Hand-over after Tuesday's visit to a trailer builder.

They weld chassis with an arc-welding robot that can't move, so the crane shifts each chassis to bring the next seam into reach. They want a floor track: a straight, powered axis that carries the robot along the work. I expect 25 orders a year.

**Load.** 1,000 kg of robot, stand and wire drum. Its centre is 800 mm above the mounting face, and up to 500 mm aside with the arm out.

**Motion.** At least 7.3 m of travel at 1.8 m/s and 2 m/s². It must return to a taught point within 0.2 mm.

**Space.** The bay is 11 m by 1.5 m. The mounting face may be 600 mm above the floor at most. The floor is up to 20 mm out of level and may be drilled for M16 anchors. Their crane lifts 2.5 t, and they want to lift the track whole, without the robot.

**Robot stand.** Eight M20 screws, evenly spaced on a 560 mm circle and astride the travel line, with two 16 mm pins on the same circle, on that line. The stand also needs a side tray for 60 kg of spares. It has six M10 studs for this: two columns 700 mm apart, at 185 mm pitch.

**Surroundings.** Spatter and grinding dust fall along the 6 m nearest the gangway. The guideways need shielding there.

**Services.** 400 V three-phase, with 4 kW for the drive, and the gas arrive at the gangway end. The robot and welding leads arrive at the far end. In all, ten lines of up to 16 mm must follow the robot.

**Safety.** ISO 10218 applies. If the controls fail at full speed and load, the carriage must still stop on the track.

**Price.** 45,000 euros without the robot.

We are steel fabricators. Nothing longer than 6 m goes through our furnace and paint booth, and the press brake folds 3 m.

## Design

**What a tonne of robot does to the track**

I allow 400 kg for the carriage. Four bearing points then carry 1,400 × 9.81 / 4 = 3.4 kN each. The stretched arm adds a roll moment of 1,000 × 9.81 × 0.5 = 4.9 kN m. With the rails 824 mm apart that is 3.0 kN more on each point of one side, so 6.4 kN.

With the chain and the motor's rotor, about 1,500 kg has to be accelerated. At 2 m/s² and an estimated 350 N of drag this takes 3,350 N. A runaway carries ½ × 1,500 × 1.8² = 2,430 J.

**A bed that can be lifted, and made in 6 m pieces**

A full-width base plate is the simple bed. At 9.4 m × 0.94 m × 25 mm it weighs 1.7 t before anything stands on it, which uses up most of the crane. Two 139.7 mm square tubes with 9.5 mm walls weigh about 700 kg, so the bed is a ladder: two S355 tubes on fourteen welded cross feet.

The feet stand at 700 mm. Taken as simply supported, a tube sags 0.016 mm under 6.4 kN at mid-span. At 1,400 mm it would be eight times that, 0.13 mm, and it would change as the arm swings.

The furnace and booth limit splits each tube into sections of 4,335 and 5,035 mm. They meet over a foot, on a splice plate inside the tube with screws and dowels. Hollow M30 levelling screws take up 0 to 30 mm of floor error, and an M16 anchor passes through each.

Slung near its ends, the bed would put 28 kN m on the two splices. So each section has a lifting spigot welded to its outer face, 2 m from the middle of the bed. With the carriage parked amid the bed, each end's pair of slings bears 11.3 kN. That leaves the splices 11.3 × 1.65 − 1.98 × 4.35² / 2 = −0.1 kN m and 2.7 kN of shear. If two slings bear it all, leaning at 45°, a spigot's 50 mm neck sees 16 kN and 36 MPa, or 72 MPa if the sling slips out to the rim. The weld behind it has still to be worked out. A metre-long spreader bar across each pair keeps the slings clear of the covers, which stay on.

**Accuracy only where the rails sit**

Machining whole tubes would be dear. Instead, flat bars 15.9 mm thick are welded on in lengths of a metre or so at most, which pull the tube less than one long bar. The sections are stress relieved, and straightening to 1 mm is bought in. Then head and tail are spliced, and the seats are faced to 12.4 mm in one setting, so no step is left at the joint. The price aim decides this.

Two size 35 profile rails lie on the seats. The rack-side rail is the master and is set against 6 mm pins; the other is aligned from it.

**Driving 8 m at 1.8 m/s**

A ball screw loses on whirling: a 50 mm screw, pinned over 9 m, whirls at about 75 rpm, which with a 50 mm lead gives 0.06 m/s. A bought module 4 rack has no such limit.

The 24-tooth pinion has a pitch radius of 48 mm. Through 8:1, 1.8 m/s needs 2,865 rpm from a 3,000 rpm, 4 kW servo. Its 37.8 N m peak gives 37.8 × 8 × 0.93 / 0.048 = 5,860 N. I count on 5,800 N, against the 3,350 N needed. That need is 161 N m at the pinion, and the peak is 278. The reducer is rated at 200, and at 500 for an emergency stop; the shrink disc holds 620.

**Keeping the robot low**

An upright motor is the cheaper layout. But the pinion's top is 321 mm above the floor and the motor is 320 mm long, so under the stand it would end above 640 mm even without a reducer. Beside the stand it would be out in the spatter. A bevel planetary reducer lets the motor lie flat under the carriage.

The reducer hangs from a seat plate, whose screws run in slots. A screw pushes it towards the rack until 0.06 mm of backlash is left, and four M10 screws lock it.

**A carriage that reaches in past the covers**

Four long guide blocks, 520 mm apart along the rails, carry two milled bars. Narrow risers stand on these, pass 9 mm inside the cover lips and carry a 29 mm plate. A 23 mm adapter is screwed to it by sixteen M12.

One 52 mm plate would weigh about 290 kg; the pair weighs 220 kg, and only the adapter changes for another robot. Both are plasma cut S355, milled on both faces.

The side covers are 3 mm sheet, at most 2,997 mm long to suit the brake, with an 87 mm lip folded in over the rail. Covers, deck, troughs, tray and socket brackets are laser cut and folded, so 25 tracks a year need no dies.

**Ten lines from two ends**

A chain beside the covers would reach from 470 to 710 mm off centre and bury the levelling screws at 630 mm. So it runs between the beams, in a trough 246 mm wide inside, for a chain of 240 mm.

The chain starts at the far end and lies still up to an anchor near mid-stroke. Only 66 links, 5.1 m, then move; anchored at the end, more than 8 m would. The upper run glides on the lower one. The gangway-end lines reach the chain's start through a low duct beside the trough.

**Stopping without the controls**

Overtravel switches cut the drive in the first 10 mm past the travel. At 10 mm, a striker under the plate meets a hydraulic absorber with 100 mm of stroke. The drive may add 5,800 × 0.1 = 580 J, so it takes 3,010 J of its 3,700 J.

It pushes back with 34 kN. The striker's 120 mm nose sees 34,000 × 62 / 45,700 = 46 MPa where it widens. Stop blocks at the rail ends only keep the carriage on.

**Assembly and service**

The feet are welded; the beams are welded, relieved, machined and parted again at the splice to fit the booth. Both are painted, then set out and levelled. Rails, rack, absorbers, troughs and chain follow. The bars with their blocks run on from the rail end. The plate comes down with the drive already hung under it and backed off, and then the mesh is set. Stops, covers, adapter and deck come last.

A cartridge lubricator feeds the four blocks and a felt gear on the rack. The side tray ships screwed to the adapter.

**Check against the brief**

- Payload 1,000 kg: to be tested. In a 2 g stop the robot's worst M20 sees about 14 kN. With the arm aside, one guide block may be lifted with about 23 kN, to be confirmed against its rating.
- Travel 7.3 m: met, 8.115 m.
- Speed: met, at 2,865 of 3,000 rpm. Acceleration: met, at 58 % of peak force.
- Return within 0.2 mm: to be tested. Backlash is set to 0.06 mm. That leaves 0.14 mm, or 10 arc minutes at the pinion, for the reducer's play, which its order must limit. Warming by 10 °C also moves a point 4 m along by about 0.5 mm, so the controller needs a temperature correction, which isn't designed yet.
- Bay 11 m × 1.5 m: met by the track itself. It is 9.87 m long with the carriage hard on the near absorber, and 1.326 m wide. The hung tray reaches 661 mm out from the stand, so it stays within the 1.5 m only on a face that looks along the travel. The buyer has to say which face bears the studs; if it is a side, the tray must be made shallow enough to end inside the bay, with less room for the same 60 kg, and if it is the one towards the far end, it hangs over the deck's sockets, and room for their plugs and leads must be checked.
- Face below 600 mm: met, 525 mm as set and 545 mm with the screws fully out.
- Floor 20 mm out of level, M16 anchors: met, 30 mm of adjustment and a 17.5 mm bore.
- Lift 2.5 t: to be weighed. The pieces add up to 2.26 t and the lines to about 0.05 t, so 2.3 t hang on the four spigots. Slings and spreader bars count towards the 2.5 t, which leaves them some 0.2 t.
- Stand screws and pins: met, eight M20 threads astride the travel line and two 16 mm holes on it, all on a 560 mm circle.
- Tray: fits the studs, with 7.5 mm of play each way; its 60 kg is to be tested.
- Shielding over 6 m: met for the rails, 6.59 m.
- Supply: 400 V and the 4 kW rating are met. At the end of each acceleration the drive briefly gives 3,350 × 1.8 = 6 kW at the rack and draws about 7 kW, which the site must confirm.
- Ten lines of up to 16 mm: routed. Life is to be tested, as the 125 mm bend is only 7.8 diameters of the thickest. The tightest fixed bends are drawn at 3.1 diameters and must be widened wherever a line's maker asks for more.
- Runaway and ISO 10218: energy met by calculation, about 3,110 J of 3,700 J with the 60 kg of spares aboard; the stop and the safety circuit are to be tested, and the buyer has to confirm that a fence guards the stroke.
- Price: not costed. Stock tube, local machining and die-free sheet work serve it.

There are four weak spots, and I accept only the first and the last. The last 2.45 m of rail is bare, outside the 6 m to be shielded. The rack lies inboard of the cover lip, open from above to spatter and dust, so before release it must get a shield, or brushes ahead of the pinion. The absorbers sit 262 mm off centre, because the chain has the middle, so a crash also twists the carriage: by 34 × 0.262 + 5.8 × 0.324 = 10.8 kN m with the load central and the drive still pushing, and by nearly twice that with the arm stretched to the rack side. Some 20 kN m is 20 / (2 × 0.52) = 19 kN sideways on each guide block, on top of the lift, so blocks and rail screws must be worked out for both together, and made stronger if they don't hold, at some cost. The model below has neither this, nor the rack's shield or brushes, nor a shallower tray yet, and the first two hold up its release, as does the tray until the buyer has named its face and it suits that face. And two of the drive's locking screws are reached through the adapter, so the robot comes off before the drive does; its pins bring it back to its place.

design.py (build123d, millimetres) builds the pieces and their assembly, and ends with product, the parts list, where each made piece names the folder of its shop programs. Its other words: bodies: what moves as one, the first standing still; joins: how the copies of a body hold; joints: a tree, each at 0 in the pose drawn; loops: pins that close a linkage; couples: gears, screws, belts and cables; cables: drawn only; order: each copy with the way it comes from, and how far; show: about six seconds of the product at work; stands: false if it is held, hung or bolted down; mounted: what a wall, door or bench holds; in_place: wound, tied or threaded where it sits; carries: the load of its use; yearly: how many are made in a year; spec: the ratings, loads, sizes and flows of such a product; drives: what moves each axis; tools: tool points with their payload; unit: two parts of one bought reducer or screw; tolerances: datums, sizes and fits that matter, by piece. Part 1 of 4:

FILE: design.py
"""Floor track for a welding robot: a welded bed on levelling feet, and a carriage that a servo drives along a rack."""

from itertools import accumulate
from math import acos, ceil, cos, degrees, pi, radians, sin, sqrt, tan

from build123d import *


# Sizes are in the bed's own axes: X along it to its near end, Y across it to the rack side, Z up from the floor amid the bed.
BED = Rot(0, 0, -90)  # in the product the near end points to -y

# ---- Stock and standard parts
GALV, SHEET, BRACKET, LIGHT, PLATE, HEAVY, THICK = 1.9, 3.04, 4.76, 7.94, 9.53, 12.7, 19.05  # sheet and plate as stocked
TAG = 0.76
BEND = 1.25  # inside radius, in thicknesses
CORNER_GAP = 0.5
CLEAR = {5: 5.5, 6: 6.6, 8: 9, 10: 11, 12: 13.5}
CORE = {5: 4.2, 6: 5, 8: 6.8, 10: 8.5, 12: 10.2, 20: 17.5}
COUNTERBORE = {6: (11, 7), 8: (15, 8.5), 10: (17.5, 11), 12: (20, 13)}  # diameter, depth
CAP_HEAD = {6: (10, 5), 8: (13, 6), 10: (16, 8), 12: (18, 10)}  # ISO 4762: diameter, key
BUTTON_HEAD = {5: (9.5, 2.75, 3), 6: (10.5, 3.3, 4), 8: (14, 4.4, 5)}  # ISO 7380: diameter, height, key
SUNK_HEAD = 2.24  # ISO 10642, in diameters
WASHER = {8: (8.4, 16, 1.6), 10: (10.5, 20, 2)}  # ISO 7089
BOTH = (-1, 1)
NEAR, FAR = BOTH


def corners(length, width, x=0, y=0):
    return [(x + sx * length / 2, y + sy * width / 2) for sx in BOTH for sy in BOTH]


# ---- Cross feet
FEET, FOOT_PITCH, FOOT_W, FOOT_H = 14, 700, 120, 118
FOOT_Z = 10  # the levelling screws stand out by this
FOOT_TOP = FOOT_Z + FOOT_H
FOOT_XS = [FOOT_PITCH * ((FEET - 1) / 2 - i) for i in range(FEET)]
SOLE_L, FLANGE_L = 1326, 1110
WEB_H = FOOT_H - HEAVY - PLATE
TOE_LAND = 4
LEVEL_Y, LEVEL_D, LEVEL_PITCH = 630, 30, 2
LEVEL_L, LEVEL_HEAD, LEVEL_AF, LEVEL_BORE = 77, 14, 34.925, 17.5  # bored for an M16 anchor; anchors and floor plates belong to the site
LEVEL_NECK_D, LEVEL_NECK_L, LEVEL_CHAMFER = 27, 5, 1.5
LUG_W, LUG_H, LUG_T = 82.55, 76.2, 7.938
LUG_SCREW_X, LUG_SCREW_OUT, LUG_SCREW_UP = 45, 61, 56
RIB_L, RIB_NOTCH = 62, 8

# ---- Beams
BEAM, BEAM_R, BEAM_Y, BEAM_END = 139.7, 14.3, 397, 4685
BEAM_WALL = 9.525
BEAM_Z, BEAM_TOP = FOOT_TOP + BEAM / 2, FOOT_TOP + BEAM
BEAM_IN, BEAM_OUT = BEAM_Y - BEAM / 2, BEAM_Y + BEAM / 2
JOINT_X = FOOT_XS[6]  # a head and a tail section meet over this foot, behind its lugs
CAP_W = 130
SPLICE_L, SPLICE_H, SPLICE_PIN_X = 300, 100, 80  # inside the tube
SPLICE_SCREWS = [(s * x, z) for s in BOTH for x in (40, 120) for z in (-28, 28)]
# The seats are welded on in short lengths, which pull the tube less, and 3.5 too thick. Each beam is then stress relieved, straightened to 1 mm
# and spliced; head and tail are faced, tapped and reamed as one length, so that no step is left at the joint and the datum pins stand in line
SEAT_T, SEAT_STOCK, SEAT_GAP = 12.4, 15.875, 1
SEAT_TOP = BEAM_TOP + SEAT_T
RAIL_SEAT_W, RAIL_SEAT_PITCH = 50.8, 960
RAIL_SEAT_XS = [JOINT_X + RAIL_SEAT_PITCH * k for k in range(-4, 5)]
RACK_SEAT_W, RACK_SEAT_Y, RACK_SEAT_SHORT = 44.45, 355, 25  # it lies on the tube's flat, and its inner weld fills the corner's flare
NAMEPLATE_L, NAMEPLATE_H, NAMEPLATE_AT = 140, 80, (4580, BEAM_IN, 208)
# The track is lifted by four spigots. With the carriage amid the bed, they stand where the lift hardly bends the splices
SPIGOT_X, SPIGOT_Z, SPIGOT_D, SPIGOT_NECK, SPIGOT_RIM, SPIGOT_L = 2000, 182, 76.2, 50, 10, 75

# ---- Profile rails and flanged blocks, size 35
RAIL_Y, RAIL_W, RAIL_H, RAIL_PITCH, RAIL_START = 412, 34, 29, 80, 4615
RAIL_LONG, RAIL_SHORT = 3600, 1840  # the joints of the two runs are staggered
RAIL_RUN = 2 * RAIL_LONG + RAIL_SHORT
RAIL_END = RAIL_START - RAIL_RUN
RAIL_BORE, RAIL_CAP_D, RAIL_CAP_T = 12, 14, 3.5
RAIL_FLANK = [(17, 0), (17, 9), (12, 13), (12, 17), (17, 21), (17, 26), (14, 29)]
RAIL_SCREW_XS = [RAIL_START - RAIL_PITCH * (i + 0.5) for i in range(RAIL_RUN // RAIL_PITCH)]
DATUM_D, DATUM_L, DATUM_PROUD = 6, 16, 5  # the master rail is set against a row of pins
DATUM_XS = [x - RAIL_PITCH / 2 for x in RAIL_SCREW_XS[2::6]]
DATUM_Y = RAIL_W / 2 + DATUM_D / 2
BLOCK_L, BLOCK_BODY_L, BLOCK_W, BLOCK_BODY_W = 138, 106, 100, 70
BLOCK_H, BLOCK_FLANGE, BLOCK_UNDER, BLOCK_PLAY, BLOCK_HOLES = 48, 18, 7.5, 0.04, (62, 82)
BLOCK_X, BLOCK_PORT, BLOCK_CAP_DROP = 260, 61, 0.5
O_RING_BORE, O_RING_CORD, O_RING_ROOM = 6, 2, 1.5  # on each block's top port, squeezed by a quarter

# ---- Rack and pinion, module 4, 20 degrees
MODULE, PRESSURE_ANGLE, BACKLASH, ROOT_R = 4, 20, 0.06, 1.5
TOOTH = pi * MODULE
RACK_H, RACK_TIP_Y, RACK_START = 39, 320, 4150
RACK_TEETH, RACK_GAP = [80] * 8 + [40], 0.2  # each joint is set with a gauge rack
RACK_XS = [RACK_START - TOOTH * teeth for teeth in accumulate([0, *RACK_TEETH])]
RACK_END = RACK_XS[-1]
RACK_SEAT_PITCH = RACK_TEETH[0] * TOOTH
RACK_SEAT_XS = [JOINT_X + RACK_SEAT_PITCH * k for k in range(-4, 4)]
RACK_LINE_Y = RACK_TIP_Y + MODULE
RACK_HOLE_Y, RACK_HOLE_PITCH, RACK_PIN_IN, RACK_BORE = 347, 10 * TOOTH, 37.5, 9
RACK_SCREW_XS = [RACK_START - RACK_HOLE_PITCH * (i + 0.5) for i in range(round((RACK_START - RACK_END) / RACK_HOLE_PITCH))]
RACK_PIN_XS = [x for a, b in zip(RACK_XS, RACK_XS[1:]) for x in (a - RACK_PIN_IN, b + RACK_PIN_IN)]
PINION_TEETH, PINION_W, PINION_HUB_D, PINION_HUB_L, PINION_CHAMFER, TOOTH_LEAD = 24, 40, 50, 3, 1, 4
PINION_R = MODULE * PINION_TEETH / 2
PINION_Z = SEAT_TOP + 1
# A shrink disc squeezes the pinion's thin lower hub on to the plain shaft: it holds 620 N m without play, and the peak is 280
SHAFT_D, SHRINK_BORE, SHRINK_HUB_L, SQUEEZE = 32, 44, 22, 0.04
SHRINK_D, SHRINK_L, SHRINK_PCD, SHRINK_SCREWS = 80, 20, 62, 7

# ---- End stops
STOP_L, STOP_W, STOP_H, STOP_HOLES = 76.2, 63.5, 69.85, (36, 34)
STOP_XS = (BEAM_END + PLATE - STOP_L / 2, RAIL_END - SEAT_GAP - STOP_L / 2)  # the far pair
STOP_PLATE_Z, STOP_PLATE_H, STOP_SCREW_Z = 216, 120, 236
# A shock absorber at each end takes a runaway at full speed and load: 1500 kg at 1.8 m/s are 2430 J, and the drive adds 580 J
# over the stroke, against its 3700 J; it pushes back with 34 kN. The stop blocks only keep the carriage on its rails
ABSORBER_D, ABSORBER_PITCH, ABSORBER_L, ABSORBER_STROKE, ABSORBER_FORCE = 64, 2, 191, 100, 34000
ROD_D, ROD_GUIDE, ROD_HEAD_D, ROD_HEAD_L, LOCK_RING_D, LOCK_RING_T = 19, 60, 48, 35, 76, 9.5
ABSORBER_OUT, ABSORBER_NOSE, ABSORBER_GAP = 65, 30, 10  # from the near beam's inner face; ahead of its bracket; beyond the end of the travel
ABSORBER_Y = ABSORBER_OUT - BEAM_IN
HOLDER_XS, HOLDER_H, HOLDER_REACH, HOLDER_RIB_Z, HOLDER_RIB_LAND = (-60, 160), 107.95, 125, 48, 10  # its bracket, from the face that takes it
HOLDER_SCREWS, HOLDER_PINS, HOLDER_PIN_L = [(x, s * 22) for x in (-35, 60, 130) for s in BOTH], [(-35, 0), (130, 0)], 24

# ---- Side covers
COVER_Z, COVER_TOP, COVER_LIP, COVER_END = 222, 432, 87, 4708
END_COVER_L, COVER_PITCH, COVER_GAP = 685, 3000, 3
COVER_XS = [COVER_END - END_COVER_L - COVER_PITCH * (i + 0.5) for i in range(2)]
COVER_SCREW_Z, COVER_SCREW_PITCH, COVER_SCREW_IN = 240, 250, 60
COVER_SCREW_XS = [COVER_END - COVER_SCREW_IN - COVER_SCREW_PITCH * i for i in range(27)]
PAD_L, PAD_W, PAD_Y, PAD_PITCH, PAD_SCREW_PITCH = 60, 64, 434, 500, 20
PAD_XS = [COVER_XS[0] + PAD_PITCH * (3.5 - i) for i in range(13)]
ZERO_X, ZERO_Y, ZERO_L, ZERO_W = 410, -430, 60, 44

# ---- Trough, duct and connector bracket
TROUGH_W, TROUGH_H, TROUGH_LIP, TROUGH_L = 250, 104, 14, 3 * FOOT_PITCH - 2
TROUGH_XS = [x - 1.5 * FOOT_PITCH for x in FOOT_XS[0:12:3]]
TROUGH_SCREW_X, TROUGH_SCREW_Y = 30, 50  # from the middle of a foot
TROUGH_HOLE_XS = [s * x for s in BOTH for x in (1.5 * FOOT_PITCH - TROUGH_SCREW_X, FOOT_PITCH / 2 + TROUGH_SCREW_X)]
WINDOW_X, WINDOW_L, WINDOW_W = 780, 180, 160  # for dirt, and for the controller's leads
END_TROUGH_L, END_TROUGH_X = 1060, FOOT_XS[12] - 1
END_TROUGH_HOLE_XS = (FOOT_XS[12] - TROUGH_SCREW_X, FOOT_XS[13] + TROUGH_SCREW_X)
DUCT_Y, DUCT_W, DUCT_H = 215, 146, 32
NOTCH_L, NOTCH_Z, NOTCH_FROM_SADDLE = 104, 52, 140  # the cables cross the end trough's walls here, under the carriage's reach
EDGING_L, EDGING_H, EDGING_WALL = 100, 9.5, 2.3
TROUGH_FLOOR = FOOT_TOP + GALV
PANEL_X, PANEL_W, PANEL_H, PANEL_FOOT = 4430, 200, 96, 108
EARTH_UP, EARTH_YS = 80, (0, -80)  # the carriage's bond; the site's earth
ROBOT_PANEL_X, ROBOT_PANEL_Y, ROBOT_PANEL_W, ROBOT_PANEL_H, ROBOT_PANEL_FOOT = -4660, -232, 170, 144, 155  # on the last foot
ROBOT_PANEL_SCREWS = [(FOOT_XS[-1] + s * TROUGH_SCREW_X, -DUCT_Y) for s in BOTH]

# ---- The lines to the carriage, and their connectors; no plug fits another line's socket
LINES = {  # diameter, and lane in the chain
    "motor": (16, 84), "gas": (12, 64), "earth": (8, 48), "encoder": (9, 23), "signal": (10, 8),
    "robot data": (12, -8), "feeder": (10, -23), "robot power A": (16, -50), "robot power B": (16, -68), "welding": (16, -86)}
GAS_D, SOCKET_D, POWER_D = 16, 23, 32  # bulkhead threads
SOCKET_NUTS = {GAS_D: (1.5, 22), SOCKET_D: (1, 27), POWER_D: (1.5, 36)}  # pitch, across flats
SOCKET_NOSE, SOCKET_BACK, SOCKET_NUT_T, PLUG_L, PLUG_GRIP = 22, 45, 5, 60, 8
THREADS = {"motor": SOCKET_D, "gas": GAS_D, "encoder": SOCKET_D, "signal": SOCKET_D, "robot data": SOCKET_D, "feeder": SOCKET_D,
           "robot power A": POWER_D, "robot power B": POWER_D, "welding": POWER_D}
PANEL_SOCKETS = {"motor": (-60, 38), "gas": (-20, 38), "encoder": (20, 38), "signal": (60, 38)}  # across the bracket, and up it
ROBOT_PANEL_SOCKETS = {"robot data": (-4, 117), "feeder": (46, 117), "robot power A": (-54, 64), "robot power B": (-4, 64), "welding": (46, 64)}
DECK_SOCKET_X, DECK_SOCKETS = -385, {"gas": 70, "robot data": 30, "feeder": -10, "robot power A": -55, "robot power B": -105, "welding": -155}  # behind the robot's foot

# ---- Carriage frame
CARRIAGE_X = 3500
TRAVEL, SPEED, ACCELERATION = (-3940, 4175), 1800, 2000
PAYLOAD, PAYLOAD_UP, PAYLOAD_OUT = 1000, 800, 500  # kg; its centre above the robot's face, and aside with the arm stretched
BAR_L, BAR_W, BAR_T, BAR_STEP, BAR_STEP_X, BAR_STEP_R = 660, 114.3, 31, 5, 185, 10
BAR_OUT = 51  # from the rail's middle
BAR_IN = BAR_W - BAR_OUT
BAR_Z = SEAT_TOP + BLOCK_H
BAR_TOP = BAR_T - BAR_STEP
OIL_X, OIL_THREAD = BLOCK_X - BLOCK_PORT, 10
RISER_L, RISER_T, RISER_H = 420, 25.4, 119
RISER_Y = RAIL_Y - BAR_IN + RISER_T / 2
RISER_SCREW_XS, RISER_PIN_XS = (-170, -102, -34, 34, 102, 170), (-136, 136)
RISER_THREAD, RISER_DRILL, PIN_D, PIN_L, PIN_DEPTH = 25, 32, 10, 30, 20
TABLE_L, TABLE_T, TABLE_R = 900, 29, 20
TABLE_Z = BAR_Z + BAR_TOP + RISER_H
TABLE_TOP = TABLE_Z + TABLE_T
TABLE_WINDOW_X, TABLE_WINDOW = 345, (140, 360)
# The adapter is drilled to suit the robot's foot or stand, and screwed down all round, so that it and the plate bend as one slab 52 thick.
# The robot is unscrewed from it, and goes back on to its two pins without being taught again
ADAPTER_L, ADAPTER_T, ADAPTER_BORE = 600, 23, 200
ADAPTER_TOP = TABLE_TOP + ADAPTER_T
ADAPTER_SCREWS = [p for length, width in ((500, 560), (500, 320), (500, 100), (136, 560)) for p in corners(length, width)]
ADAPTER_PINS, ADAPTER_PIN_D, ADAPTER_PIN_L = [(0, s * 280) for s in BOTH], 16, 40
ROBOT_PCD, ROBOT_SCREW_D, ROBOT_PIN_D = 560, 20, 16
ROBOT_SCREWS = [(ROBOT_PCD / 2 * cos(radians(45 * (k + 0.5))), ROBOT_PCD / 2 * sin(radians(45 * (k + 0.5)))) for k in range(8)]
ROBOT_PINS = [(s * ROBOT_PCD / 2, 0) for s in BOTH]
STRIKER_L, STRIKER_NOSE, STRIKER_NECK_Z, STRIKER_Z, STRIKER_LAND = 400, 120, 260, 146, 45  # it hangs under the plate and meets the shock absorbers
HOLDER_PLACES_X = [end + s * (ABSORBER_GAP + STRIKER_NOSE / 2 + ROD_HEAD_L + ABSORBER_STROKE + ABSORBER_NOSE) for end, s in zip(TRAVEL, BOTH)]

# ---- Deck, tray and gussets
DECK_L, DECK_W, DECK_SKIRT, DECK_UPSTAND, DECK_WINDOW = 920, 960, 54, 60, ADAPTER_L + 4
DECK_TOP = TABLE_TOP + SHEET
DECK_SCREWS = [(sx * x, sy * y) for sx in BOTH for sy in BOTH for x, y in ((390, 425), (352, 360), (352, 235), (392, 205), (110, 425))]
POINTER_L, POINTER_H, POINTER_FOOT, POINTER_NOSE, POINTER_DROP, POINTER_Z = 95, 20, 56, 16, 19, 464
POINTER_SCREWS = (29, 46)
# The tray travels on the adapter, on four threads of its own. At work it hangs on the side of the robot's stand, by the six slots in its gussets' flanges
TRAY_SCREWS = corners(400, 300)
TRAY_L, TRAY_W, TRAY_H, TRAY_T = 760, 656, 68, BRACKET
SLOT_L, SLOT_W, TRAY_SLOT_Z, TRAY_SLOT_XS, TRAY_SLOT_Y = 26, 11, 53, (-330, -165, 165, 330), -280
GUSSET_H, GUSSET_BASE, GUSSET_TOP, GUSSET_FLANGE = 520, 480, 175, 70
GUSSET_Y = TRAY_W / 2 + CORNER_GAP + TRAY_T
GUSSET_SCREW_YS, GUSSET_SCREW_Z = [GUSSET_Y - 42 - 138 * i for i in range(4)], 52
GUSSET_EYES, GUSSET_EYE = ((-152, 490), (-432, 105)), (32, 22)
GUSSET_SLOT_ZS = (105, 290, 475)

# ---- Drive
DRIVE_X, DRIVE_Y = -140, RACK_LINE_Y - PINION_R
MOUNT_L, MOUNT_W, MOUNT_T, MOUNT_HOLES, MOUNT_CHAMFER = 200, 133.35, 15, (164, 100), 0.5
MESH_SLOT, MESH_RECESS, MESH_RECESS_DEPTH, MESH_SCREW_L = 4, 22, 17, 40
MESH_BLOCK_L, MESH_BLOCK_W, MESH_BLOCK_H, MESH_BLOCK_HOLES, MESH_SCREW_DOWN, MESH_GAP = 70, 19.05, 22.225, 44, 10, 6
MESH_BLOCK_Y = DRIVE_Y - MOUNT_W / 2 - MESH_GAP - MESH_BLOCK_W / 2
CUBE, CUBE_PILOT, CUBE_HOLES, CUBE_THREAD = 120, 80, 95, 16
BEVEL_RATIO, PLANET_RATIO = 2, 4
SUN_R, GEAR_X, GEAR_W, MESH_PLAY = 13.5, 95, 22, 0.3
DRIVE_Z = TABLE_Z - MOUNT_T - CUBE / 2
OUTPUT_SHOULDER = PINION_Z + PINION_W + PINION_HUB_L - DRIVE_Z
OUTPUT_END = PINION_Z - SHRINK_HUB_L - DRIVE_Z
MOTOR_X, MOTOR_SQUARE, MOTOR_PILOT, MOTOR_PCD, MOTOR_FLANGE, MOTOR_SHAFT = 185, 130, 110, 145, 12, 28
MOTOR_L, ENCODER_L, STACK_X, STACK_L, ROTOR_D = 275, 45, 45, 140, 70
MOTOR_SOCKETS = [(225, -88, 22), (290, -88, -22)]  # power and brake; encoder
HUB_R, HUB_SLIT_X, HUB_SLIT, HUB_SCREW = 26, 150, 1.5, (164, 20, 7)
RUN = 0.02  # play in a bearing's bore, on the radius
FELT_TEETH, FELT_W, FELT_BORE, FELT_BACKLASH = 17, 30, 16, 0.6
FELT_Y, FELT_Z = RACK_LINE_Y - MODULE * FELT_TEETH / 2, SEAT_TOP + 5
ARM_W, ARM_SCREW_YS = 38, (-27, 27)
AXLE_HEAD_D, AXLE_HEAD_L, AXLE_D, AXLE_STUD_D, AXLE_STUD_L = 25, 6, 15.9, 12, 24
AXLE_L = BAR_Z + BAR_TOP - FELT_Z
AXLE_OIL_L = AXLE_HEAD_L + FELT_W / 2 + 3
CLIP_D, CLIP_T, CLIP_Z, AXLE_PORT, AXLE_OIL_D = 12, 1.3, FELT_W + 0.3, 10, 3
GUARD_XS, GUARD_Z, GUARD_GAP, GUARD_SLOT = (-308, -80), 248, 4, 10  # it shuts in pinion and felt gear, with gaps too narrow for a finger
GUARD_Y = DRIVE_Y - CUBE / 2 - GALV
GUARD_SCREW_XS, GUARD_SCREW_Z, GUARD_EDGE = [DRIVE_X + s * CUBE_HOLES / 2 for s in BOTH], DRIVE_Z - CUBE_HOLES / 2, 11

# ---- Switches, junction box and lubricator
SWITCH_ZS, SWITCH_D, SWITCH_L, SWITCH_GAP = (166, 202, 238), 18, 90, 3  # they are screwed through the striker
CAM_L, CAM_H, CAM_HOLES = 140, 22, 80
OVERRUN = 10  # from a switch's axis to its cam at the end of the travel: it cuts the drive as the absorber is met, and stays cut through its stroke
HOME = ZERO_X - DECK_L / 2 - POINTER_L
CAMS = [(TRAVEL[1] + OVERRUN + CAM_L / 2, SWITCH_ZS[0]), (HOME + CAM_L / 2, SWITCH_ZS[1]), (TRAVEL[0] - OVERRUN - CAM_L / 2, SWITCH_ZS[2])]
BOX_X, BOX_Y, BOX_L, BOX_W, BOX_H, BOX_HOLES = -126, -187, 160, 110, 80, (136, 86)
BOX_SOCKET_DOWN, BOX_GLAND_YS = 55, (27, 9, -9, -27)
CASE_FLOOR = 8  # under the heads of the screws that hold box and pump
PUMP_X, PUMP_Y, PUMP_L, PUMP_W, PUMP_H, PUMP_HOLES = 395, -255, 80, 90, 76, 60
OUTLET_DOWN, OUTLET_YS, PUMP_LEAD_DOWN = 62, (-32, -16, 0, 16, 32), 20
EARTH_X, LUG_REACH, LUG_BARREL, LUG_RING, TOOTHED_T = -433, 16, 16, 1.5, 0.7
EARTH_Y = LINES["earth"][1] - LUG_REACH
FITTING_L, TUBE_D = 16, 4
TUBE_CLIP_L, TUBE_CLIP_H, TUBE_PITCH = 30, 10, 20
TUBE_UP_X, TUBE_RUN_Y, TUBE_OVER_X, TUBE_FRONT_X, TUBE_CLIP_Y = 290, -105, -340, 330, 200  # the middle lines of the clips
TUBE_CLIPS = [(TUBE_UP_X, -TUBE_CLIP_Y, 0), (100, TUBE_RUN_Y, 90), (-250, TUBE_RUN_Y, 90), (TUBE_OVER_X, TUBE_CLIP_Y, 0), *[(TUBE_FRONT_X, s * TUBE_CLIP_Y, 0) for s in BOTH]]
STAY_X, STAY_Y, STAY_W, STAY_L, STAY_FOOT, STAY_HOLES = -15, 198, 36, 122, 50, [(-9, -33), (9, -33)]  # it bears the motor's two cables
P_CLIP_W, P_CLIP_WALL, P_CLIP_TAB, P_CLIP_REACH = 15, 2, 1.6, 9

# ---- Cable chain, a gliding one. From the far end it turns down round two formers and lies in the trough as a cable way, up to its anchor
# amid the stroke. Beyond that it rolls: the upper run sinks on to the lower one and glides on its broad cheeks, between the trough's walls
LINK, CHAIN_H, CHAIN_W, CHAIN_INSIDE, CHEEK_T = 77, 50, 240, 200, 9.8
CHAIN_PIN_D, DOG_D, DOG_R, CHAIN_PLAY = 20, 7, 17, 0.4
CROSSBAR_W, CROSSBAR_T, CROSSBAR_Z = 22, 5, 18.5
END_LINK_L, END_LINK_T, END_LINK_HOLES = 50, 6, (30, 130)
CLAMP_L, CLAMP_W, CLAMP_H, CLAMP_HOLES = 16, 196, 38, [(0, -37), (0, 37)]
END_LINK_SCREWS = corners(*END_LINK_HOLES)
CHAIN_Z, GLIDE_GAP = TROUGH_FLOOR + CHAIN_H / 2, 1  # the gliding run is drawn just clear
KINK, SAG, LIFT = 36, 1.5, 25  # the most that a pivot bends, and bends back; the last link's rise to the lowered moving end
LOOP_KINKS = [0, KINK, KINK, 0, 0, *[27] * 4, 0, *[30] * 3]
ANCHOR, ANCHOR_X = 71, FOOT_XS[7] + TROUGH_SCREW_X  # the link that is screwed to a foot, through the trough
MOVING, REVERSE = 66, 2  # the links between anchor and moving end; so many of the last inner ones bend both ways
DRIVER_X, DRIVER_W, DRIVER_T, DRIVER_WEB, DRIVER_TOP = -330, 170, LIGHT, 39, 68
DRIVER_HOLES = [(84, y) for y in (-72, 0, 72)]
DRIVER_RISE = CHAIN_H + GLIDE_GAP + LINK * sin(radians(LIFT))
SADDLE_L, SADDLE_UP, SADDLE_LEG = 190, 24, 70
SADDLE_HOLES, FORMER_HOLES = [[(x, z) for z in (30, 56)] for x in (-153, 0)]  # through trough, saddle and former; through the last two only
FORMER_W, FORMER_FROM, FORMER_R, FORMER_PLAY = 35, 12, 10, 0.3


def zero_of(rising, low, high):
    """Where a rising function passes zero."""
    for _ in range(40):
        middle = (low + high) / 2
        low, high = (middle, high) if rising(middle) < 0 else (low, middle)
    return middle


def span(headings, part):
    """How far links reach: along the bed by cos, upward by sin."""
    return sum(LINK * part(radians(h)) for h in headings)


def moving_headings(rolled):
    """The moving links, once so many of them lie in the trough: round the bend, down a slope that flattens out, and up to the driver."""
    def headings(slope):
        turns = [min(KINK * max(k - rolled, 0), 180 + max(slope - SAG * (k - rolled - 180 / KINK), 0)) for k in range(1, MOVING + 1)]
        return [*turns[:-1], turns[-1] - LIFT]

    return headings(zero_of(lambda slope: DRIVER_RISE - span(headings(slope), sin), 0, 90))


def carriage_x(rolled):
    return ANCHOR_X + span(moving_headings(rolled), cos) - DRIVER_X


def rolled_at(x):
    return zero_of(lambda rolled: carriage_x(rolled) - x, 0, MOVING - 7)


def chain_headings(rolled):
    """The way that each link points; the first stands upright."""
    return [*[turn_ - 270 for turn_ in accumulate(LOOP_KINKS)], *[0] * (ANCHOR + 1 - len(LOOP_KINKS)), *moving_headings(rolled), 180]


def chain_kinks(rolled):
    """The angle at the start of each link."""
    headings = chain_headings(rolled)
    return [0, *[after - before for before, after in zip(headings, headings[1:])]]


def chain_links(rolled):
    """The middle of each link, with X along it and Z towards the inside of its bends."""
    headings = chain_headings(rolled)
    steps = [Vector(cos(radians(h)), 0, sin(radians(h))) * LINK for h in headings]
    middles = [end - step / 2 for end, step in zip(accumulate(steps), steps)]
    shift = Vector(ANCHOR_X, 0, CHAIN_Z) - middles[ANCHOR]
    return [Location(middle + shift, (0, 1, 0), -heading) for middle, heading in zip(middles, headings)]


ROLLED = rolled_at(CARRIAGE_X)
LINKS = chain_links(ROLLED)
FIRST_ROLLING = ANCHOR + 1 + int(rolled_at(TRAVEL[0]))  # the links before this one never leave the trough or the formers
FIRST_REVERSE = len(LINKS) - 2 * REVERSE
INNER = [k for k in range(1, FIRST_REVERSE, 2) if k != ANCHOR]
END_LINKS = [LINKS[0], LINKS[-1] * Rot(0, 180, 0)]
END_SCREW_SEATS = [link * Pos(0, 0, CHAIN_H / 2 + t) for link, t in zip(END_LINKS, (BRACKET, DRIVER_T))]  # on the saddle and on the driver
DRIVER_H = TABLE_Z - CHAIN_Z - DRIVER_RISE - CHAIN_H / 2
SADDLE = LINKS[0] * Pos(0, 0, CHAIN_H / 2)
SADDLE_SCREWS, FORMER_SCREWS = [[(SADDLE * Pos(x, 0, z)).position for x, z in holes] for holes in (SADDLE_HOLES, FORMER_HOLES)]
NOTCH_X = LINKS[0].position.X + NOTCH_FROM_SADDLE

UP = (Align.CENTER, Align.CENTER, Align.MIN)
DOWN = (Align.CENTER, Align.CENTER, Align.MAX)
FACING = {"+X": Rot(0, 90, 0), "-X": Rot(0, -90, 0), "+Y": Rot(-90, 0, 0), "-Y": Rot(90, 0, 0), "+Z": Rot(0, 0, 0), "-Z": Rot(180, 0, 0)}


# ---- Shared features
def on(way, *point):
    """A place on a face, with its Z along the face's normal."""
    return Pos(*point) * FACING[way]


def y_way(side):
    return "+Y" if side > 0 else "-Y"


def x_way(side):
    return "+X" if side > 0 else "-X"


def set_back(t):
    """From a flange's outer face to the start of its bend."""
    return (BEND + 1) * t


def flange(at, out, up, width, height, t, past=(0, 0)):
    """A right-angle bend and its flange. at: the middle of the sharp outer corner; past: how far the flat overlaps each end, to close a corner."""
    back = set_back(t)
    with BuildPart() as part:
        with BuildSketch(Plane.YZ):
            with Locations((-back, back)):
                Circle(back)
                Circle(back - t, mode=Mode.SUBTRACT)
            Rectangle(back, back, align=(Align.MAX, Align.MIN), mode=Mode.INTERSECT)
        extrude(amount=width / 2, both=True)
        with Locations((-width / 2 - past[0], 0, back)):
            Box(width + sum(past), t, height - back, align=(Align.MIN, Align.MAX, Align.MIN))
    return part.part.moved(Plane(at, x_dir=Vector(out).cross(Vector(up)), z_dir=up).location)


def channel(length, width, height, t):
    """A folded U along X that stands on z = 0."""
    with BuildPart() as part:
        Box(length, width - 2 * set_back(t), t, align=UP)
        for side in BOTH:
            add(flange((0, side * width / 2, 0), (0, side, 0), (0, 0, 1), length, height, t))
    return part.part


def turned(outline, axis=Axis.Z):
    """A body of revolution from (radius, length) corners."""
    with BuildPart() as part:
        with BuildSketch(Plane.XZ):
            Polygon(*[p if axis == Axis.Z else p[::-1] for p in outline], align=None)
        revolve(axis=axis)
    return part.part


def ring(bore, outside, start, end, axis=Axis.Z):
    return turned([(bore / 2, start), (outside / 2, start), (outside / 2, end), (bore / 2, end)], axis)


def gear_outline(teeth, backlash):
    """Involute teeth, with one on +X."""
    pitch = MODULE * teeth / 2
    base, tip, root = pitch * cos(radians(PRESSURE_ANGLE)), pitch + MODULE, pitch - 1.25 * MODULE

    def half(r):
        a, a0 = acos(base / max(r, base)), radians(PRESSURE_ANGLE)
        return (TOOTH / 2 - backlash) / (2 * pitch) + tan(a0) - a0 - tan(a) + a

    def at(r, angle):
        return r * cos(angle), r * sin(angle)

    radii = [base + (tip - base) * (i / 5) ** 1.5 for i in range(6)]
    with BuildSketch() as sketch:
        with BuildLine():
            for k in range(teeth):
                mid, step = 2 * pi * k / teeth, 2 * pi / teeth
                for side in BOTH:
                    Line(at(root, mid + side * half(base)), at(base, mid + side * half(base)))
                    Spline(*[at(r, mid + side * half(r)) for r in radii])
                ThreePointArc(at(tip, mid - half(tip)), at(tip, mid), at(tip, mid + half(tip)))
                ThreePointArc(at(root, mid + half(base)), at(root, mid + step / 2), at(root, mid + step - half(base)))
        make_face()
        fillet([v for v in sketch.vertices() if Vector(v).length < (root + base) / 2], ROOT_R)
    return sketch.sketch


# ---- Cross foot, a welded I section with a gusseted toe at each end
def make_foot_sole():
    with BuildPart() as part:
        Box(FOOT_W, SOLE_L, HEAVY, align=UP)
        with Locations(*[(0, s * LEVEL_Y, HEAVY) for s in BOTH]):
            Hole(LEVEL_D / 2)
    return part.part


def make_foot_web():
    with BuildPart() as part:
        Box(WEB_H, FLANGE_L - 2 * PLATE, LIGHT)
    return part.part


FLANGE_LUG_HOLES = corners(2 * LUG_SCREW_X, 2 * (BEAM_OUT + LUG_SCREW_OUT))
FLANGE_TROUGH_HOLES = corners(2 * TROUGH_SCREW_X, 2 * TROUGH_SCREW_Y) + corners(2 * TROUGH_SCREW_X, 2 * DUCT_Y)


def make_foot_flange():
    with BuildPart() as part:
        Box(FOOT_W, FLANGE_L, PLATE, align=DOWN)
        with Locations(*FLANGE_LUG_HOLES):
            Hole(10 / 2)
        with Locations(*FLANGE_TROUGH_HOLES):
            Hole(6 / 2)
    return part.part


def make_foot_end():
    with BuildPart() as part:
        Box(FOOT_W, WEB_H, PLATE, align=UP)
    return part.part


def make_toe_gusset():
    reach = (SOLE_L - FLANGE_L) / 2
    with BuildPart() as part:
        with BuildSketch():
            Polygon((0, 0), (reach, 0), (reach, TOE_LAND / 2), (TOE_LAND, WEB_H), (0, WEB_H), align=None)
        extrude(amount=PLATE / 2, both=True)
    return part.part


def make_lug():
    with BuildPart() as part:
        with BuildSketch(Plane.YZ):
            Polygon((0, 0), (LUG_W, 0), (LUG_W, LUG_T), (LUG_T, LUG_T), (LUG_T, LUG_H), (0, LUG_H), align=None)
        extrude(amount=FOOT_W / 2, both=True)
        with Locations(*[(s * LUG_SCREW_X, LUG_SCREW_OUT, LUG_T) for s in BOTH], *[on("+Y", s * LUG_SCREW_X, LUG_T, LUG_SCREW_UP) for s in BOTH]):
            Hole(CLEAR[10] / 2, LUG_T)
    return part.part


def make_lug_rib():
    with BuildPart() as part:
        with BuildSketch():
            Polygon((RIB_NOTCH, 0), (RIB_L, 0), (RIB_L, TOE_LAND / 2), (TOE_LAND / 2, RIB_L), (0, RIB_L), (0, RIB_NOTCH), align=None)
        extrude(amount=PLATE / 2, both=True)
    return part.part


LEVEL_SHANK = LEVEL_L - LEVEL_HEAD


def make_levelling_screw():
    r, neck, c = LEVEL_D / 2, LEVEL_NECK_D / 2, LEVEL_CHAMFER
    with BuildPart() as part:
        with BuildSketch():
            RegularPolygon(LEVEL_AF / 2, 6, major_radius=False)
        extrude(amount=LEVEL_L)
        add(turned([(0, 0), (r - c, 0), (r, c), (r, LEVEL_SHANK - LEVEL_NECK_L), (neck, LEVEL_SHANK - LEVEL_NECK_L), (neck, LEVEL_SHANK),
                    (LEVEL_AF / 2 + 4, LEVEL_SHANK), (LEVEL_AF / 2 + 4, LEVEL_L - 4 * tan(radians(30))), (LEVEL_AF / 2, LEVEL_L), (0, LEVEL_L)]), mode=Mode.INTERSECT)
        Hole(LEVEL_BORE / 2)
    return part.part


# ---- Beams and what is welded to them; a section's origin is at the joint
HEAD, TAIL = 1, -1


def within(xs, end):
    """Those of the bed's X values that fall on the head or the tail section, from the joint."""
    return [x - JOINT_X for x in xs if (x - JOINT_X) * end > 0]


def beam_holes(side, end):
    """The holes of a section by kind, as places on its faces."""
    half, outer, inner = BEAM / 2, y_way(side), y_way(-side)
    cams = [(x + s * CAM_HOLES / 2, z) for x, z in CAMS for s in BOTH if side == NEAR]
    holder = within(HOLDER_PLACES_X, end) if side == NEAR else []
    return {
        "lug": [on(outer, x, side * half, LUG_SCREW_UP - half) for x in within([f + s * LUG_SCREW_X for f in FOOT_XS for s in BOTH], end)],
        "cover": [on(outer, x, side * half, COVER_SCREW_Z - BEAM_Z) for x in within(COVER_SCREW_XS, end)],
        "stop": [on("+Z", x, y, half) for stop in within(STOP_XS, end) for x, y in corners(*STOP_HOLES, stop)],
        "cam": [on(inner, x, -side * half, z - BEAM_Z) for cam, z in cams for x in within([cam], end)],
        "splice": [on(inner, x, -side * half, z) for x, z in SPLICE_SCREWS if x * end > 0],
        "holder": [on(inner, at + end * x, half, z) for at in holder for x, z in HOLDER_SCREWS],
        "pin": [on(inner, end * SPLICE_PIN_X, -side * half, 0), *[on(inner, at + end * x, half, z) for at in holder for x, z in HOLDER_PINS]],
    }


def beam(side, end):
    holes = beam_holes(side, end)
    with BuildPart() as part:
        with BuildSketch(Plane.YZ):
            RectangleRounded(BEAM, BEAM, BEAM_R)
            RectangleRounded(BEAM - 2 * BEAM_WALL, BEAM - 2 * BEAM_WALL, BEAM_R - BEAM_WALL, mode=Mode.SUBTRACT)
        extrude(amount=end * BEAM_END - JOINT_X)
        for kind, d in (("lug", 10), ("cover", 8), ("stop", 12), ("holder", 12), ("cam", 6), ("pin", PIN_D)):
            if holes[kind]:
                with Locations(*holes[kind]):
                    Hole(d / 2, BEAM_WALL + 1)
        with Locations(*holes["splice"]):
            CounterSinkHole(CLEAR[10] / 2, SUNK_HEAD * 10 / 2, BEAM_WALL + 1, 90)
    return part.part


def make_near_head_beam():
    return beam(NEAR, HEAD)


def make_near_tail_beam():
    return beam(NEAR, TAIL)


def make_far_head_beam():
    return beam(FAR, HEAD)


def make_far_tail_beam():
    return beam(FAR, TAIL)


CAP_HOLES = [(s * STOP_HOLES[1] / 2, STOP_SCREW_Z - BEAM_Z) for s in BOTH]


def make_beam_cap():
    with BuildPart() as part:
        with BuildSketch():
            RectangleRounded(CAP_W, CAP_W, BEAM_R - (BEAM - CAP_W) / 2)
        extrude(amount=PLATE)
        with Locations(*CAP_HOLES):  # for the stop plate; at the far end they stay empty
            Hole(10 / 2)
    return part.part


def make_lifting_spigot():
    """It stands on the beam's outer face; its inner rim keeps the sling clear of the cover."""
    r, neck, groove_end = SPIGOT_D / 2, SPIGOT_NECK / 2, SPIGOT_L - SPIGOT_RIM
    return turned([(0, 0), (r, 0), (r, SPIGOT_RIM), (neck, SPIGOT_RIM), (neck, groove_end), (r, groove_end), (r, SPIGOT_L), (0, SPIGOT_L)])


def make_splice_plate():
    with BuildPart() as part:
        Box(SPLICE_L, SPLICE_H, HEAVY, align=DOWN)
        with Locations(*SPLICE_SCREWS):
            Hole(10 / 2)
        with Locations(*[(s * SPLICE_PIN_X, 0) for s in BOTH]):
            Hole(PIN_D / 2)
    return part.part


SEATS = {  # length, width, and where each copy starts; on the near beam the holes for datum pins stay empty
    "Rail seat": (RAIL_SEAT_PITCH - SEAT_GAP, RAIL_SEAT_W, [(x, s * RAIL_Y) for s in (FAR, NEAR) for x in RAIL_SEAT_XS[:-1]]),
    "Rail end seat": (STOP_XS[0] - STOP_L / 2 - SEAT_GAP - RAIL_SEAT_XS[-1], RAIL_SEAT_W, [(RAIL_SEAT_XS[-1], s * RAIL_Y) for s in (FAR, NEAR)]),
    "Rail tail seat": (RAIL_SEAT_XS[0] - SEAT_GAP - RAIL_END, RAIL_SEAT_W, [(RAIL_END, s * RAIL_Y) for s in (FAR, NEAR)]),
    "Rack seat": (RACK_SEAT_PITCH - SEAT_GAP, RACK_SEAT_W, [(x, RACK_SEAT_Y) for x in RACK_SEAT_XS[:-1]]),
    "Rack head seat": (RACK_START - RACK_SEAT_SHORT - RACK_SEAT_XS[-1], RACK_SEAT_W, [(RACK_SEAT_XS[-1], RACK_SEAT_Y)]),
    "Rack tail seat": (RACK_SEAT_XS[0] - SEAT_GAP - RACK_END, RACK_SEAT_W, [(RACK_END, RACK_SEAT_Y)]),
}


def seat_holes(name):
    """M8 holes, datum pin holes and rack dowel holes, from the seat's far end and its middle line."""
    length, width, ((start, middle), *_) = SEATS[name]

    def row(xs, y):
        return [(x - start, y - middle) for x in xs if 0 < x - start < length and abs(y - middle) < width / 2]

    return row(RAIL_SCREW_XS, RAIL_Y) + row(RACK_SCREW_XS, RACK_HOLE_Y), row(DATUM_XS, RAIL_Y + DATUM_Y), row(RACK_PIN_XS, RACK_HOLE_Y)


def seat(name):
    with BuildPart() as part:
        Box(*SEATS[name][:2], SEAT_T, align=(Align.MIN, Align.CENTER, Align.MIN))
        for holes, d in zip(seat_holes(name), (8, DATUM_D, 8)):
            if holes:
                with Locations(*holes):
                    Hole(d / 2, SEAT_T)
    return part.part


def make_rail_seat():
    return seat("Rail seat")


def make_rail_end_seat():
    return seat("Rail end seat")


def make_rail_tail_seat():
    return seat("Rail tail seat")


def make_rack_seat():
    return seat("Rack seat")


def make_rack_head_seat():
    return seat("Rack head seat")


def make_rack_tail_seat():
    return seat("Rack tail seat")


def make_stop_block():
    with BuildPart() as part:
        Box(STOP_L, STOP_W, STOP_H, align=DOWN)
        with Locations(*corners(*STOP_HOLES)):
            CounterBoreHole(CLEAR[12] / 2, COUNTERBORE[12][0] / 2, COUNTERBORE[12][1])
    return part.part


STOP_PLATE_HOLES = [(x, STOP_SCREW_Z - STOP_PLATE_Z) for x, _ in CAP_HOLES]


def make_stop_plate():
    with BuildPart() as part:
        Box(STOP_W, STOP_PLATE_H, LIGHT, align=(Align.CENTER, Align.MIN, Align.MAX))
        with Locations(*STOP_PLATE_HOLES):
            CounterSinkHole(CLEAR[10] / 2, SUNK_HEAD * 10 / 2, counter_sink_angle=90)
    return part.part


def make_absorber_base():
    """Base, holder and two ribs are welded into a bracket. Their origin is on the beam, level with the absorber, and X points away from the carriage."""
    with BuildPart() as part:
        with Locations((HOLDER_XS[0], 0)):
            Box(HOLDER_XS[1] - HOLDER_XS[0], HEAVY, HOLDER_H, align=(Align.MIN, Align.MIN, Align.CENTER))
        for holes, d in ((HOLDER_SCREWS, CLEAR[12]), (HOLDER_PINS, PIN_D)):
            with Locations(*[on("+Y", x, HEAVY, z) for x, z in holes]):
                Hole(d / 2)
    return part.part


def make_absorber_holder():
    with BuildPart() as part:
        with Locations((0, HEAVY)):
            Box(THICK, HOLDER_REACH - HEAVY, HOLDER_H, align=(Align.MIN, Align.MIN, Align.CENTER))
        with Locations(on("+X", THICK, ABSORBER_OUT, 0)):
            Hole((ABSORBER_D + 1) / 2)
    return part.part


def make_absorber_rib():
    toe, top = HOLDER_XS[1] - HOLDER_RIB_LAND, HOLDER_REACH - HOLDER_RIB_LAND
    with BuildPart() as part:
        with BuildSketch():
            Polygon((THICK + RIB_NOTCH, HEAVY), (toe, HEAVY), (toe, HEAVY + HOLDER_RIB_LAND), (THICK + HOLDER_RIB_LAND, top), (THICK, top), (THICK, HEAVY + RIB_NOTCH), align=None)
        extrude(amount=PLATE / 2, both=True)
    return part.part


def make_switch_cam():
    with BuildPart() as part:
        Box(CAM_L, CAM_H, PLATE, align=DOWN)
        with GridLocations(CAM_HOLES, 0, 2, 1):
            CounterSinkHole(CLEAR[6] / 2, SUNK_HEAD * 6 / 2, counter_sink_angle=90)
    return part.part


def make_rating_plate():
    with BuildPart() as part:
        with BuildSketch():
            RectangleRounded(NAMEPLATE_L, NAMEPLATE_H, 2)
        extrude(amount=TAG)
    return part.part


def make_zero_mark():
    with BuildPart() as part:
        with BuildSketch():
            RectangleRounded(ZERO_L, ZERO_W, 2)
            with Locations(*[(0, s * ZERO_W / 2) for s in BOTH]):  # the two notches mark the line
                RegularPolygon(8, 4, mode=Mode.SUBTRACT)
        extrude(amount=TAG)
    return part.part


# ---- Side covers; the origin is on the outer face at the lower edge, and side says which way that face looks
COVER_H = COVER_TOP - COVER_Z
COVER_Y = BEAM_OUT + SHEET


def cover_holes(middle, length, side):
    """Places of the screws in the face, and of those for the pads in the lip."""
    face = [on(y_way(side), x - middle, 0, COVER_SCREW_Z - COVER_Z) for x in COVER_SCREW_XS if abs(x - middle) < length / 2]
    lip = [on("+Z", x - middle, PAD_Y - COVER_Y + s * PAD_SCREW_PITCH / 2, COVER_H) for x in PAD_XS if abs(x - middle) < length / 2 and side == FAR for s in BOTH]
    return face, lip


LONG_COVER = (COVER_XS[0], COVER_PITCH - COVER_GAP)
END_COVER = (COVER_END - (END_COVER_L - COVER_GAP / 2) / 2, END_COVER_L - COVER_GAP / 2)


def cover(middle, length, side, closed):
    face, lip = cover_holes(middle, length, side)
    back = set_back(SHEET)
    short = back if closed else 0
    with BuildPart() as part:
        with Locations((-short / 2, -side * SHEET / 2, 0)):
            Box(length - short, SHEET, COVER_H - back, align=UP)
        add(flange((-short / 2, 0, COVER_H), (0, 0, 1), (0, -side, 0), length - short, COVER_LIP, SHEET, (0, short)[::side]))
        if closed:
            add(flange((length / 2, 0, (COVER_H - back) / 2), (1, 0, 0), (0, -side, 0), COVER_H - back, COVER_LIP, SHEET, (back - SHEET - CORNER_GAP, 0)[::side]))
        with Locations(*face):
            Hole(CLEAR[8] / 2, SHEET)
        if lip:
            with Locations(*lip):
                Hole(5 / 2, SHEET)
    return part.part


def make_near_cover():
    return cover(*LONG_COVER, NEAR, False)


def make_far_cover():
    return cover(*LONG_COVER, FAR, False)


def make_near_end_cover():
    return cover(*END_COVER, NEAR, True)


def make_far_end_cover():
    return cover(*END_COVER, FAR, True)


def make_cover_pad():
    with BuildPart() as part:
        with BuildSketch():
            RectangleRounded(PAD_L, PAD_W, 3)
        extrude(amount=SHEET)
        with GridLocations(0, PAD_SCREW_PITCH, 1, 2):
            Hole(CLEAR[5] / 2)
    return part.part


# ---- Cable ways
def make_trough():
    with BuildPart() as part:
        add(channel(TROUGH_L, TROUGH_W, TROUGH_H - set_back(GALV), GALV))
        for side in BOTH:
            add(flange((0, side * (TROUGH_W / 2 - GALV), TROUGH_H), (0, 0, 1), (0, side, 0), TROUGH_L, TROUGH_LIP + GALV, GALV))
        with BuildSketch():
            with GridLocations(2 * WINDOW_X, 0, 2, 1):
                RectangleRounded(WINDOW_L, WINDOW_W, 20)
        extrude(amount=GALV, mode=Mode.SUBTRACT)
        with Locations(*[(x, s * TROUGH_SCREW_Y) for x in TROUGH_HOLE_XS for s in BOTH]):
            Hole(7.5 / 2, GALV)
    return part.part


END_TROUGH_MIDDLE = END_TROUGH_X - END_TROUGH_L / 2

def make_end_trough():
    with BuildPart() as part:
        add(channel(END_TROUGH_L, TROUGH_W, TROUGH_H, GALV))
        with Locations((NOTCH_X - END_TROUGH_MIDDLE, 0, NOTCH_Z)):
            Box(NOTCH_L, 2 * TROUGH_W, TROUGH_H, align=UP, mode=Mode.SUBTRACT)
        with Locations(*[(x - END_TROUGH_MIDDLE, s * TROUGH_SCREW_Y) for x in END_TROUGH_HOLE_XS for s in BOTH]):
            Hole(7.5 / 2, GALV)
        with Locations(*[on("+Y", p.X - END_TROUGH_MIDDLE, 0, p.Z - FOOT_TOP) for p in SADDLE_SCREWS]):
            Hole(7.5 / 2)
    return part.part


def make_cable_duct():
    with BuildPart() as part:
        add(channel(TROUGH_L, DUCT_W, DUCT_H, GALV))
        with Locations(*[(x, 0) for x in TROUGH_HOLE_XS]):
            Hole(7.5 / 2, GALV)
    return part.part


def make_chain_saddle():
    """It stands between the trough's walls; the origin is behind the middle of the end link."""
    with BuildPart() as part:
        with Locations((SADDLE_UP - SADDLE_L / 2, 0)):
            add(channel(SADDLE_L, TROUGH_W - 2 * GALV, SADDLE_LEG, BRACKET))
        with Locations(*END_LINK_SCREWS, *CLAMP_HOLES):
            Hole(CLEAR[6] / 2, BRACKET)
        with Locations(*[on("+Y", x, 0, z) for x, z in SADDLE_HOLES + FORMER_HOLES]):
            Hole(CLEAR[6] / 2)
    return part.part


def inside_loop(inset, start, radius):
    """What lies so far inside the loop's pivots, and so far behind the saddle; X and Y are the saddle's X and Z."""
    pivots = [(SADDLE.inverse() * link * Pos(-LINK / 2, 0)).position for link, kink in zip(LINKS, LOOP_KINKS) if kink]
    with BuildSketch() as sketch:
        Polygon(*[(p.X, p.Z) for p in pivots], (pivots[-1].X, pivots[0].Z), align=None)
        offset(amount=-inset, kind=Kind.INTERSECTION)
        split(bisect_by=Plane.XZ.offset(-start), keep=Keep.BOTTOM)
        fillet(sketch.vertices(), radius)
    return sketch.sketch


def make_loop_former():
    """The cheeks of the standing loop lie on its rim."""
    with BuildPart() as part:
        extrude(inside_loop(CHAIN_H / 2 + FORMER_PLAY, FORMER_FROM, FORMER_R), amount=LIGHT, dir=(0, 0, 1))
        extrude(inside_loop(CHAIN_H / 2 + FORMER_W, SADDLE_LEG, FORMER_R), amount=LIGHT, dir=(0, 0, 1), mode=Mode.SUBTRACT)
        with Locations(*SADDLE_HOLES, *FORMER_HOLES):
            Hole(6 / 2)
    return part.part


def socket_bracket(width, height, foot, screws, sockets):
    """A folded angle; the origin is its outer corner, and its foot runs towards +X."""
    back = set_back(SHEET)
    with BuildPart() as part:
        with Locations((back, 0)):
            Box(foot - back, width, SHEET, align=(Align.MIN, Align.CENTER, Align.MIN))
        add(flange((0, 0, 0), (-1, 0, 0), (0, 0, 1), width, height, SHEET))
        with Locations(*screws):
            Hole(7.5 / 2, SHEET)
        for line, (y, z) in sockets.items():
            with Locations(on("+X", 0, y, z)):
                Hole(THREADS[line] / 2 + 0.25, SHEET)
    return part.part


def make_connector_bracket():
    with BuildPart() as part:
        add(socket_bracket(PANEL_W, PANEL_H, PANEL_FOOT, [(FOOT_XS[0] - TROUGH_SCREW_X - PANEL_X, s * TROUGH_SCREW_Y) for s in BOTH], PANEL_SOCKETS))
        with Locations(*[on("+X", 0, y, EARTH_UP) for y in EARTH_YS]):
            Hole(CLEAR[6] / 2, SHEET)
    return part.part


def make_robot_bracket():
    return socket_bracket(ROBOT_PANEL_W, ROBOT_PANEL_H, ROBOT_PANEL_FOOT, [(x - ROBOT_PANEL_X, y - ROBOT_PANEL_Y) for x, y in ROBOT_PANEL_SCREWS], ROBOT_PANEL_SOCKETS)


# ---- Carriage frame
BAR_BLOCK_HOLES = [p for s in BOTH for p in corners(*BLOCK_HOLES, s * BLOCK_X)]
BAR_ARM_HOLES = [(s * BLOCK_X, y) for s in BOTH for y in ARM_SCREW_YS]
BAR_RISER_Y = RISER_Y - RAIL_Y


def make_bogie_bar():
    """The origin is over the rail, in the plane of the block seats; each seat has a shoulder for its block."""
    with BuildPart() as part:
        with Locations((0, BAR_OUT, BAR_TOP)):
            Box(BAR_L, BAR_W, BAR_T, align=(Align.CENTER, Align.MAX, Align.MAX))
        with BuildSketch():
            with Locations(*[(s * (BAR_STEP_X + BAR_L / 4), BAR_W - BLOCK_W / 2) for s in BOTH]):
                RectangleRounded(BAR_L / 2, 2 * BAR_W, BAR_STEP_R)
        extrude(amount=-BAR_STEP, mode=Mode.SUBTRACT)
        with Locations(*BAR_BLOCK_HOLES):
            Hole(CLEAR[10] / 2)
        with Locations(*BAR_ARM_HOLES):
            Hole(8 / 2)
        with Locations(*[on("-Z", x, BAR_RISER_Y, -BAR_STEP) for x in RISER_SCREW_XS]):
            CounterBoreHole(CLEAR[12] / 2, COUNTERBORE[12][0] / 2, COUNTERBORE[12][1])
        with Locations(*[(x, BAR_RISER_Y) for x in RISER_PIN_XS]):
            Hole(PIN_D / 2)
        with Locations(*[(s * OIL_X, 0, BAR_TOP) for s in BOTH]):  # down to each block's top port
            CounterBoreHole(CORE[6] / 2, 6 / 2, OIL_THREAD)
    return part.part


def make_riser():
    with BuildPart() as part:
        Box(RISER_L, RISER_T, RISER_H)
        for way, z in (("+Z", RISER_H / 2), ("-Z", -RISER_H / 2)):
            with Locations(*[on(way, x, 0, z) for x in RISER_SCREW_XS]):
                CounterBoreHole(CORE[12] / 2, 12 / 2, RISER_THREAD, RISER_DRILL)
            with Locations(*[on(way, x, 0, z) for x in RISER_PIN_XS]):
                Hole(PIN_D / 2, PIN_DEPTH)
    return part.part


STRIKER_SWITCH_HOLES = [on("+Y", 0, THICK / 2, z - TABLE_Z) for z in SWITCH_ZS]


def striker_blank(top=0):
    """The origin is the middle of the edge that bears on the plate."""
    half = [(STRIKER_NOSE / 2, STRIKER_Z - TABLE_Z), (STRIKER_NOSE / 2, STRIKER_NECK_Z - TABLE_Z), (STRIKER_L / 2, -STRIKER_LAND), (STRIKER_L / 2, top)]
    with BuildPart() as part:
        with BuildSketch(Plane.XZ):
            Polygon(*half, *[(-x, z) for x, z in reversed(half)], align=None)
        extrude(amount=THICK / 2, both=True)
    return part.part


def make_striker():
    with BuildPart() as part:
        add(striker_blank())
        with Locations(*[(x, 0) for x in RISER_SCREW_XS]):
            CounterBoreHole(CORE[10] / 2, 10 / 2, RISER_THREAD, RISER_DRILL)
        with Locations(*[(x, 0) for x in RISER_PIN_XS]):
            Hole(PIN_D / 2, PIN_DEPTH)
        with Locations(*STRIKER_SWITCH_HOLES):
            Hole(SWITCH_D / 2)
    return part.part


TABLE_RISER_HOLES = [(x, s * RISER_Y) for s in BOTH for x in RISER_SCREW_XS]
TABLE_PIN_HOLES = [(x, RISER_Y) for x in RISER_PIN_XS]  # on the master side only
TABLE_STRIKER_HOLES, TABLE_STRIKER_PINS = [[(x, ABSORBER_Y) for x in xs] for xs in (RISER_SCREW_XS, RISER_PIN_XS)]
TABLE_MESH_SLOTS = corners(*MOUNT_HOLES, DRIVE_X, DRIVE_Y)
TABLE_MESH_HOLES = [(DRIVE_X + s * MESH_BLOCK_HOLES / 2, MESH_BLOCK_Y) for s in BOTH]
TABLE_DRIVER_HOLES = [(DRIVER_X + x, y) for x, y in DRIVER_HOLES]
TABLE_BOX_HOLES = corners(*BOX_HOLES, BOX_X, BOX_Y)
TABLE_PUMP_HOLES = [(PUMP_X + 25, PUMP_Y + s * PUMP_HOLES / 2) for s in BOTH]
TABLE_STAY_HOLES = [(STAY_X + x, STAY_Y + y) for x, y in STAY_HOLES]
TABLE_CLIP_HOLES = [(x, y) for x, y, _ in TUBE_CLIPS]
TABLE_M6_HOLES = [*TABLE_BOX_HOLES, *TABLE_PUMP_HOLES, *TABLE_STAY_HOLES, *TABLE_DRIVER_HOLES, (EARTH_X, EARTH_Y)]


def plate_blank(thickness):
    with BuildPart() as part:
        with BuildSketch():
            RectangleRounded(TABLE_L, TABLE_L, TABLE_R)
            with GridLocations(2 * TABLE_WINDOW_X, 0, 2, 1):
                RectangleRounded(*TABLE_WINDOW, TABLE_R, mode=Mode.SUBTRACT)
        extrude(amount=-thickness)
    return part.part


def make_carriage_plate():
    """The origin is the middle of its top face."""
    with BuildPart() as part:
        add(plate_blank(TABLE_T))
        with Locations(*ADAPTER_SCREWS):
            Hole(12 / 2)
        with Locations(*ADAPTER_PINS):
            Hole(ADAPTER_PIN_D / 2)
        with Locations(*TABLE_RISER_HOLES):
            CounterBoreHole(CLEAR[12] / 2, COUNTERBORE[12][0] / 2, COUNTERBORE[12][1])
        with Locations(*TABLE_STRIKER_HOLES):
            CounterBoreHole(CLEAR[10] / 2, COUNTERBORE[10][0] / 2, COUNTERBORE[10][1])
        with Locations(*TABLE_PIN_HOLES, *TABLE_STRIKER_PINS):
            Hole(PIN_D / 2)
        with Locations(*DECK_SCREWS, *TABLE_MESH_HOLES):
            Hole(8 / 2)
        with Locations(*TABLE_M6_HOLES):
            Hole(6 / 2)
        with Locations(*TABLE_CLIP_HOLES):
            Hole(5 / 2)
        for width, depth in ((MESH_RECESS, MESH_RECESS_DEPTH), (CLEAR[10], TABLE_T)):
            with BuildSketch():
                with Locations(*TABLE_MESH_SLOTS):
                    SlotCenterToCenter(MESH_SLOT, width, rotation=90)
            extrude(amount=-depth, mode=Mode.SUBTRACT)
    return part.part
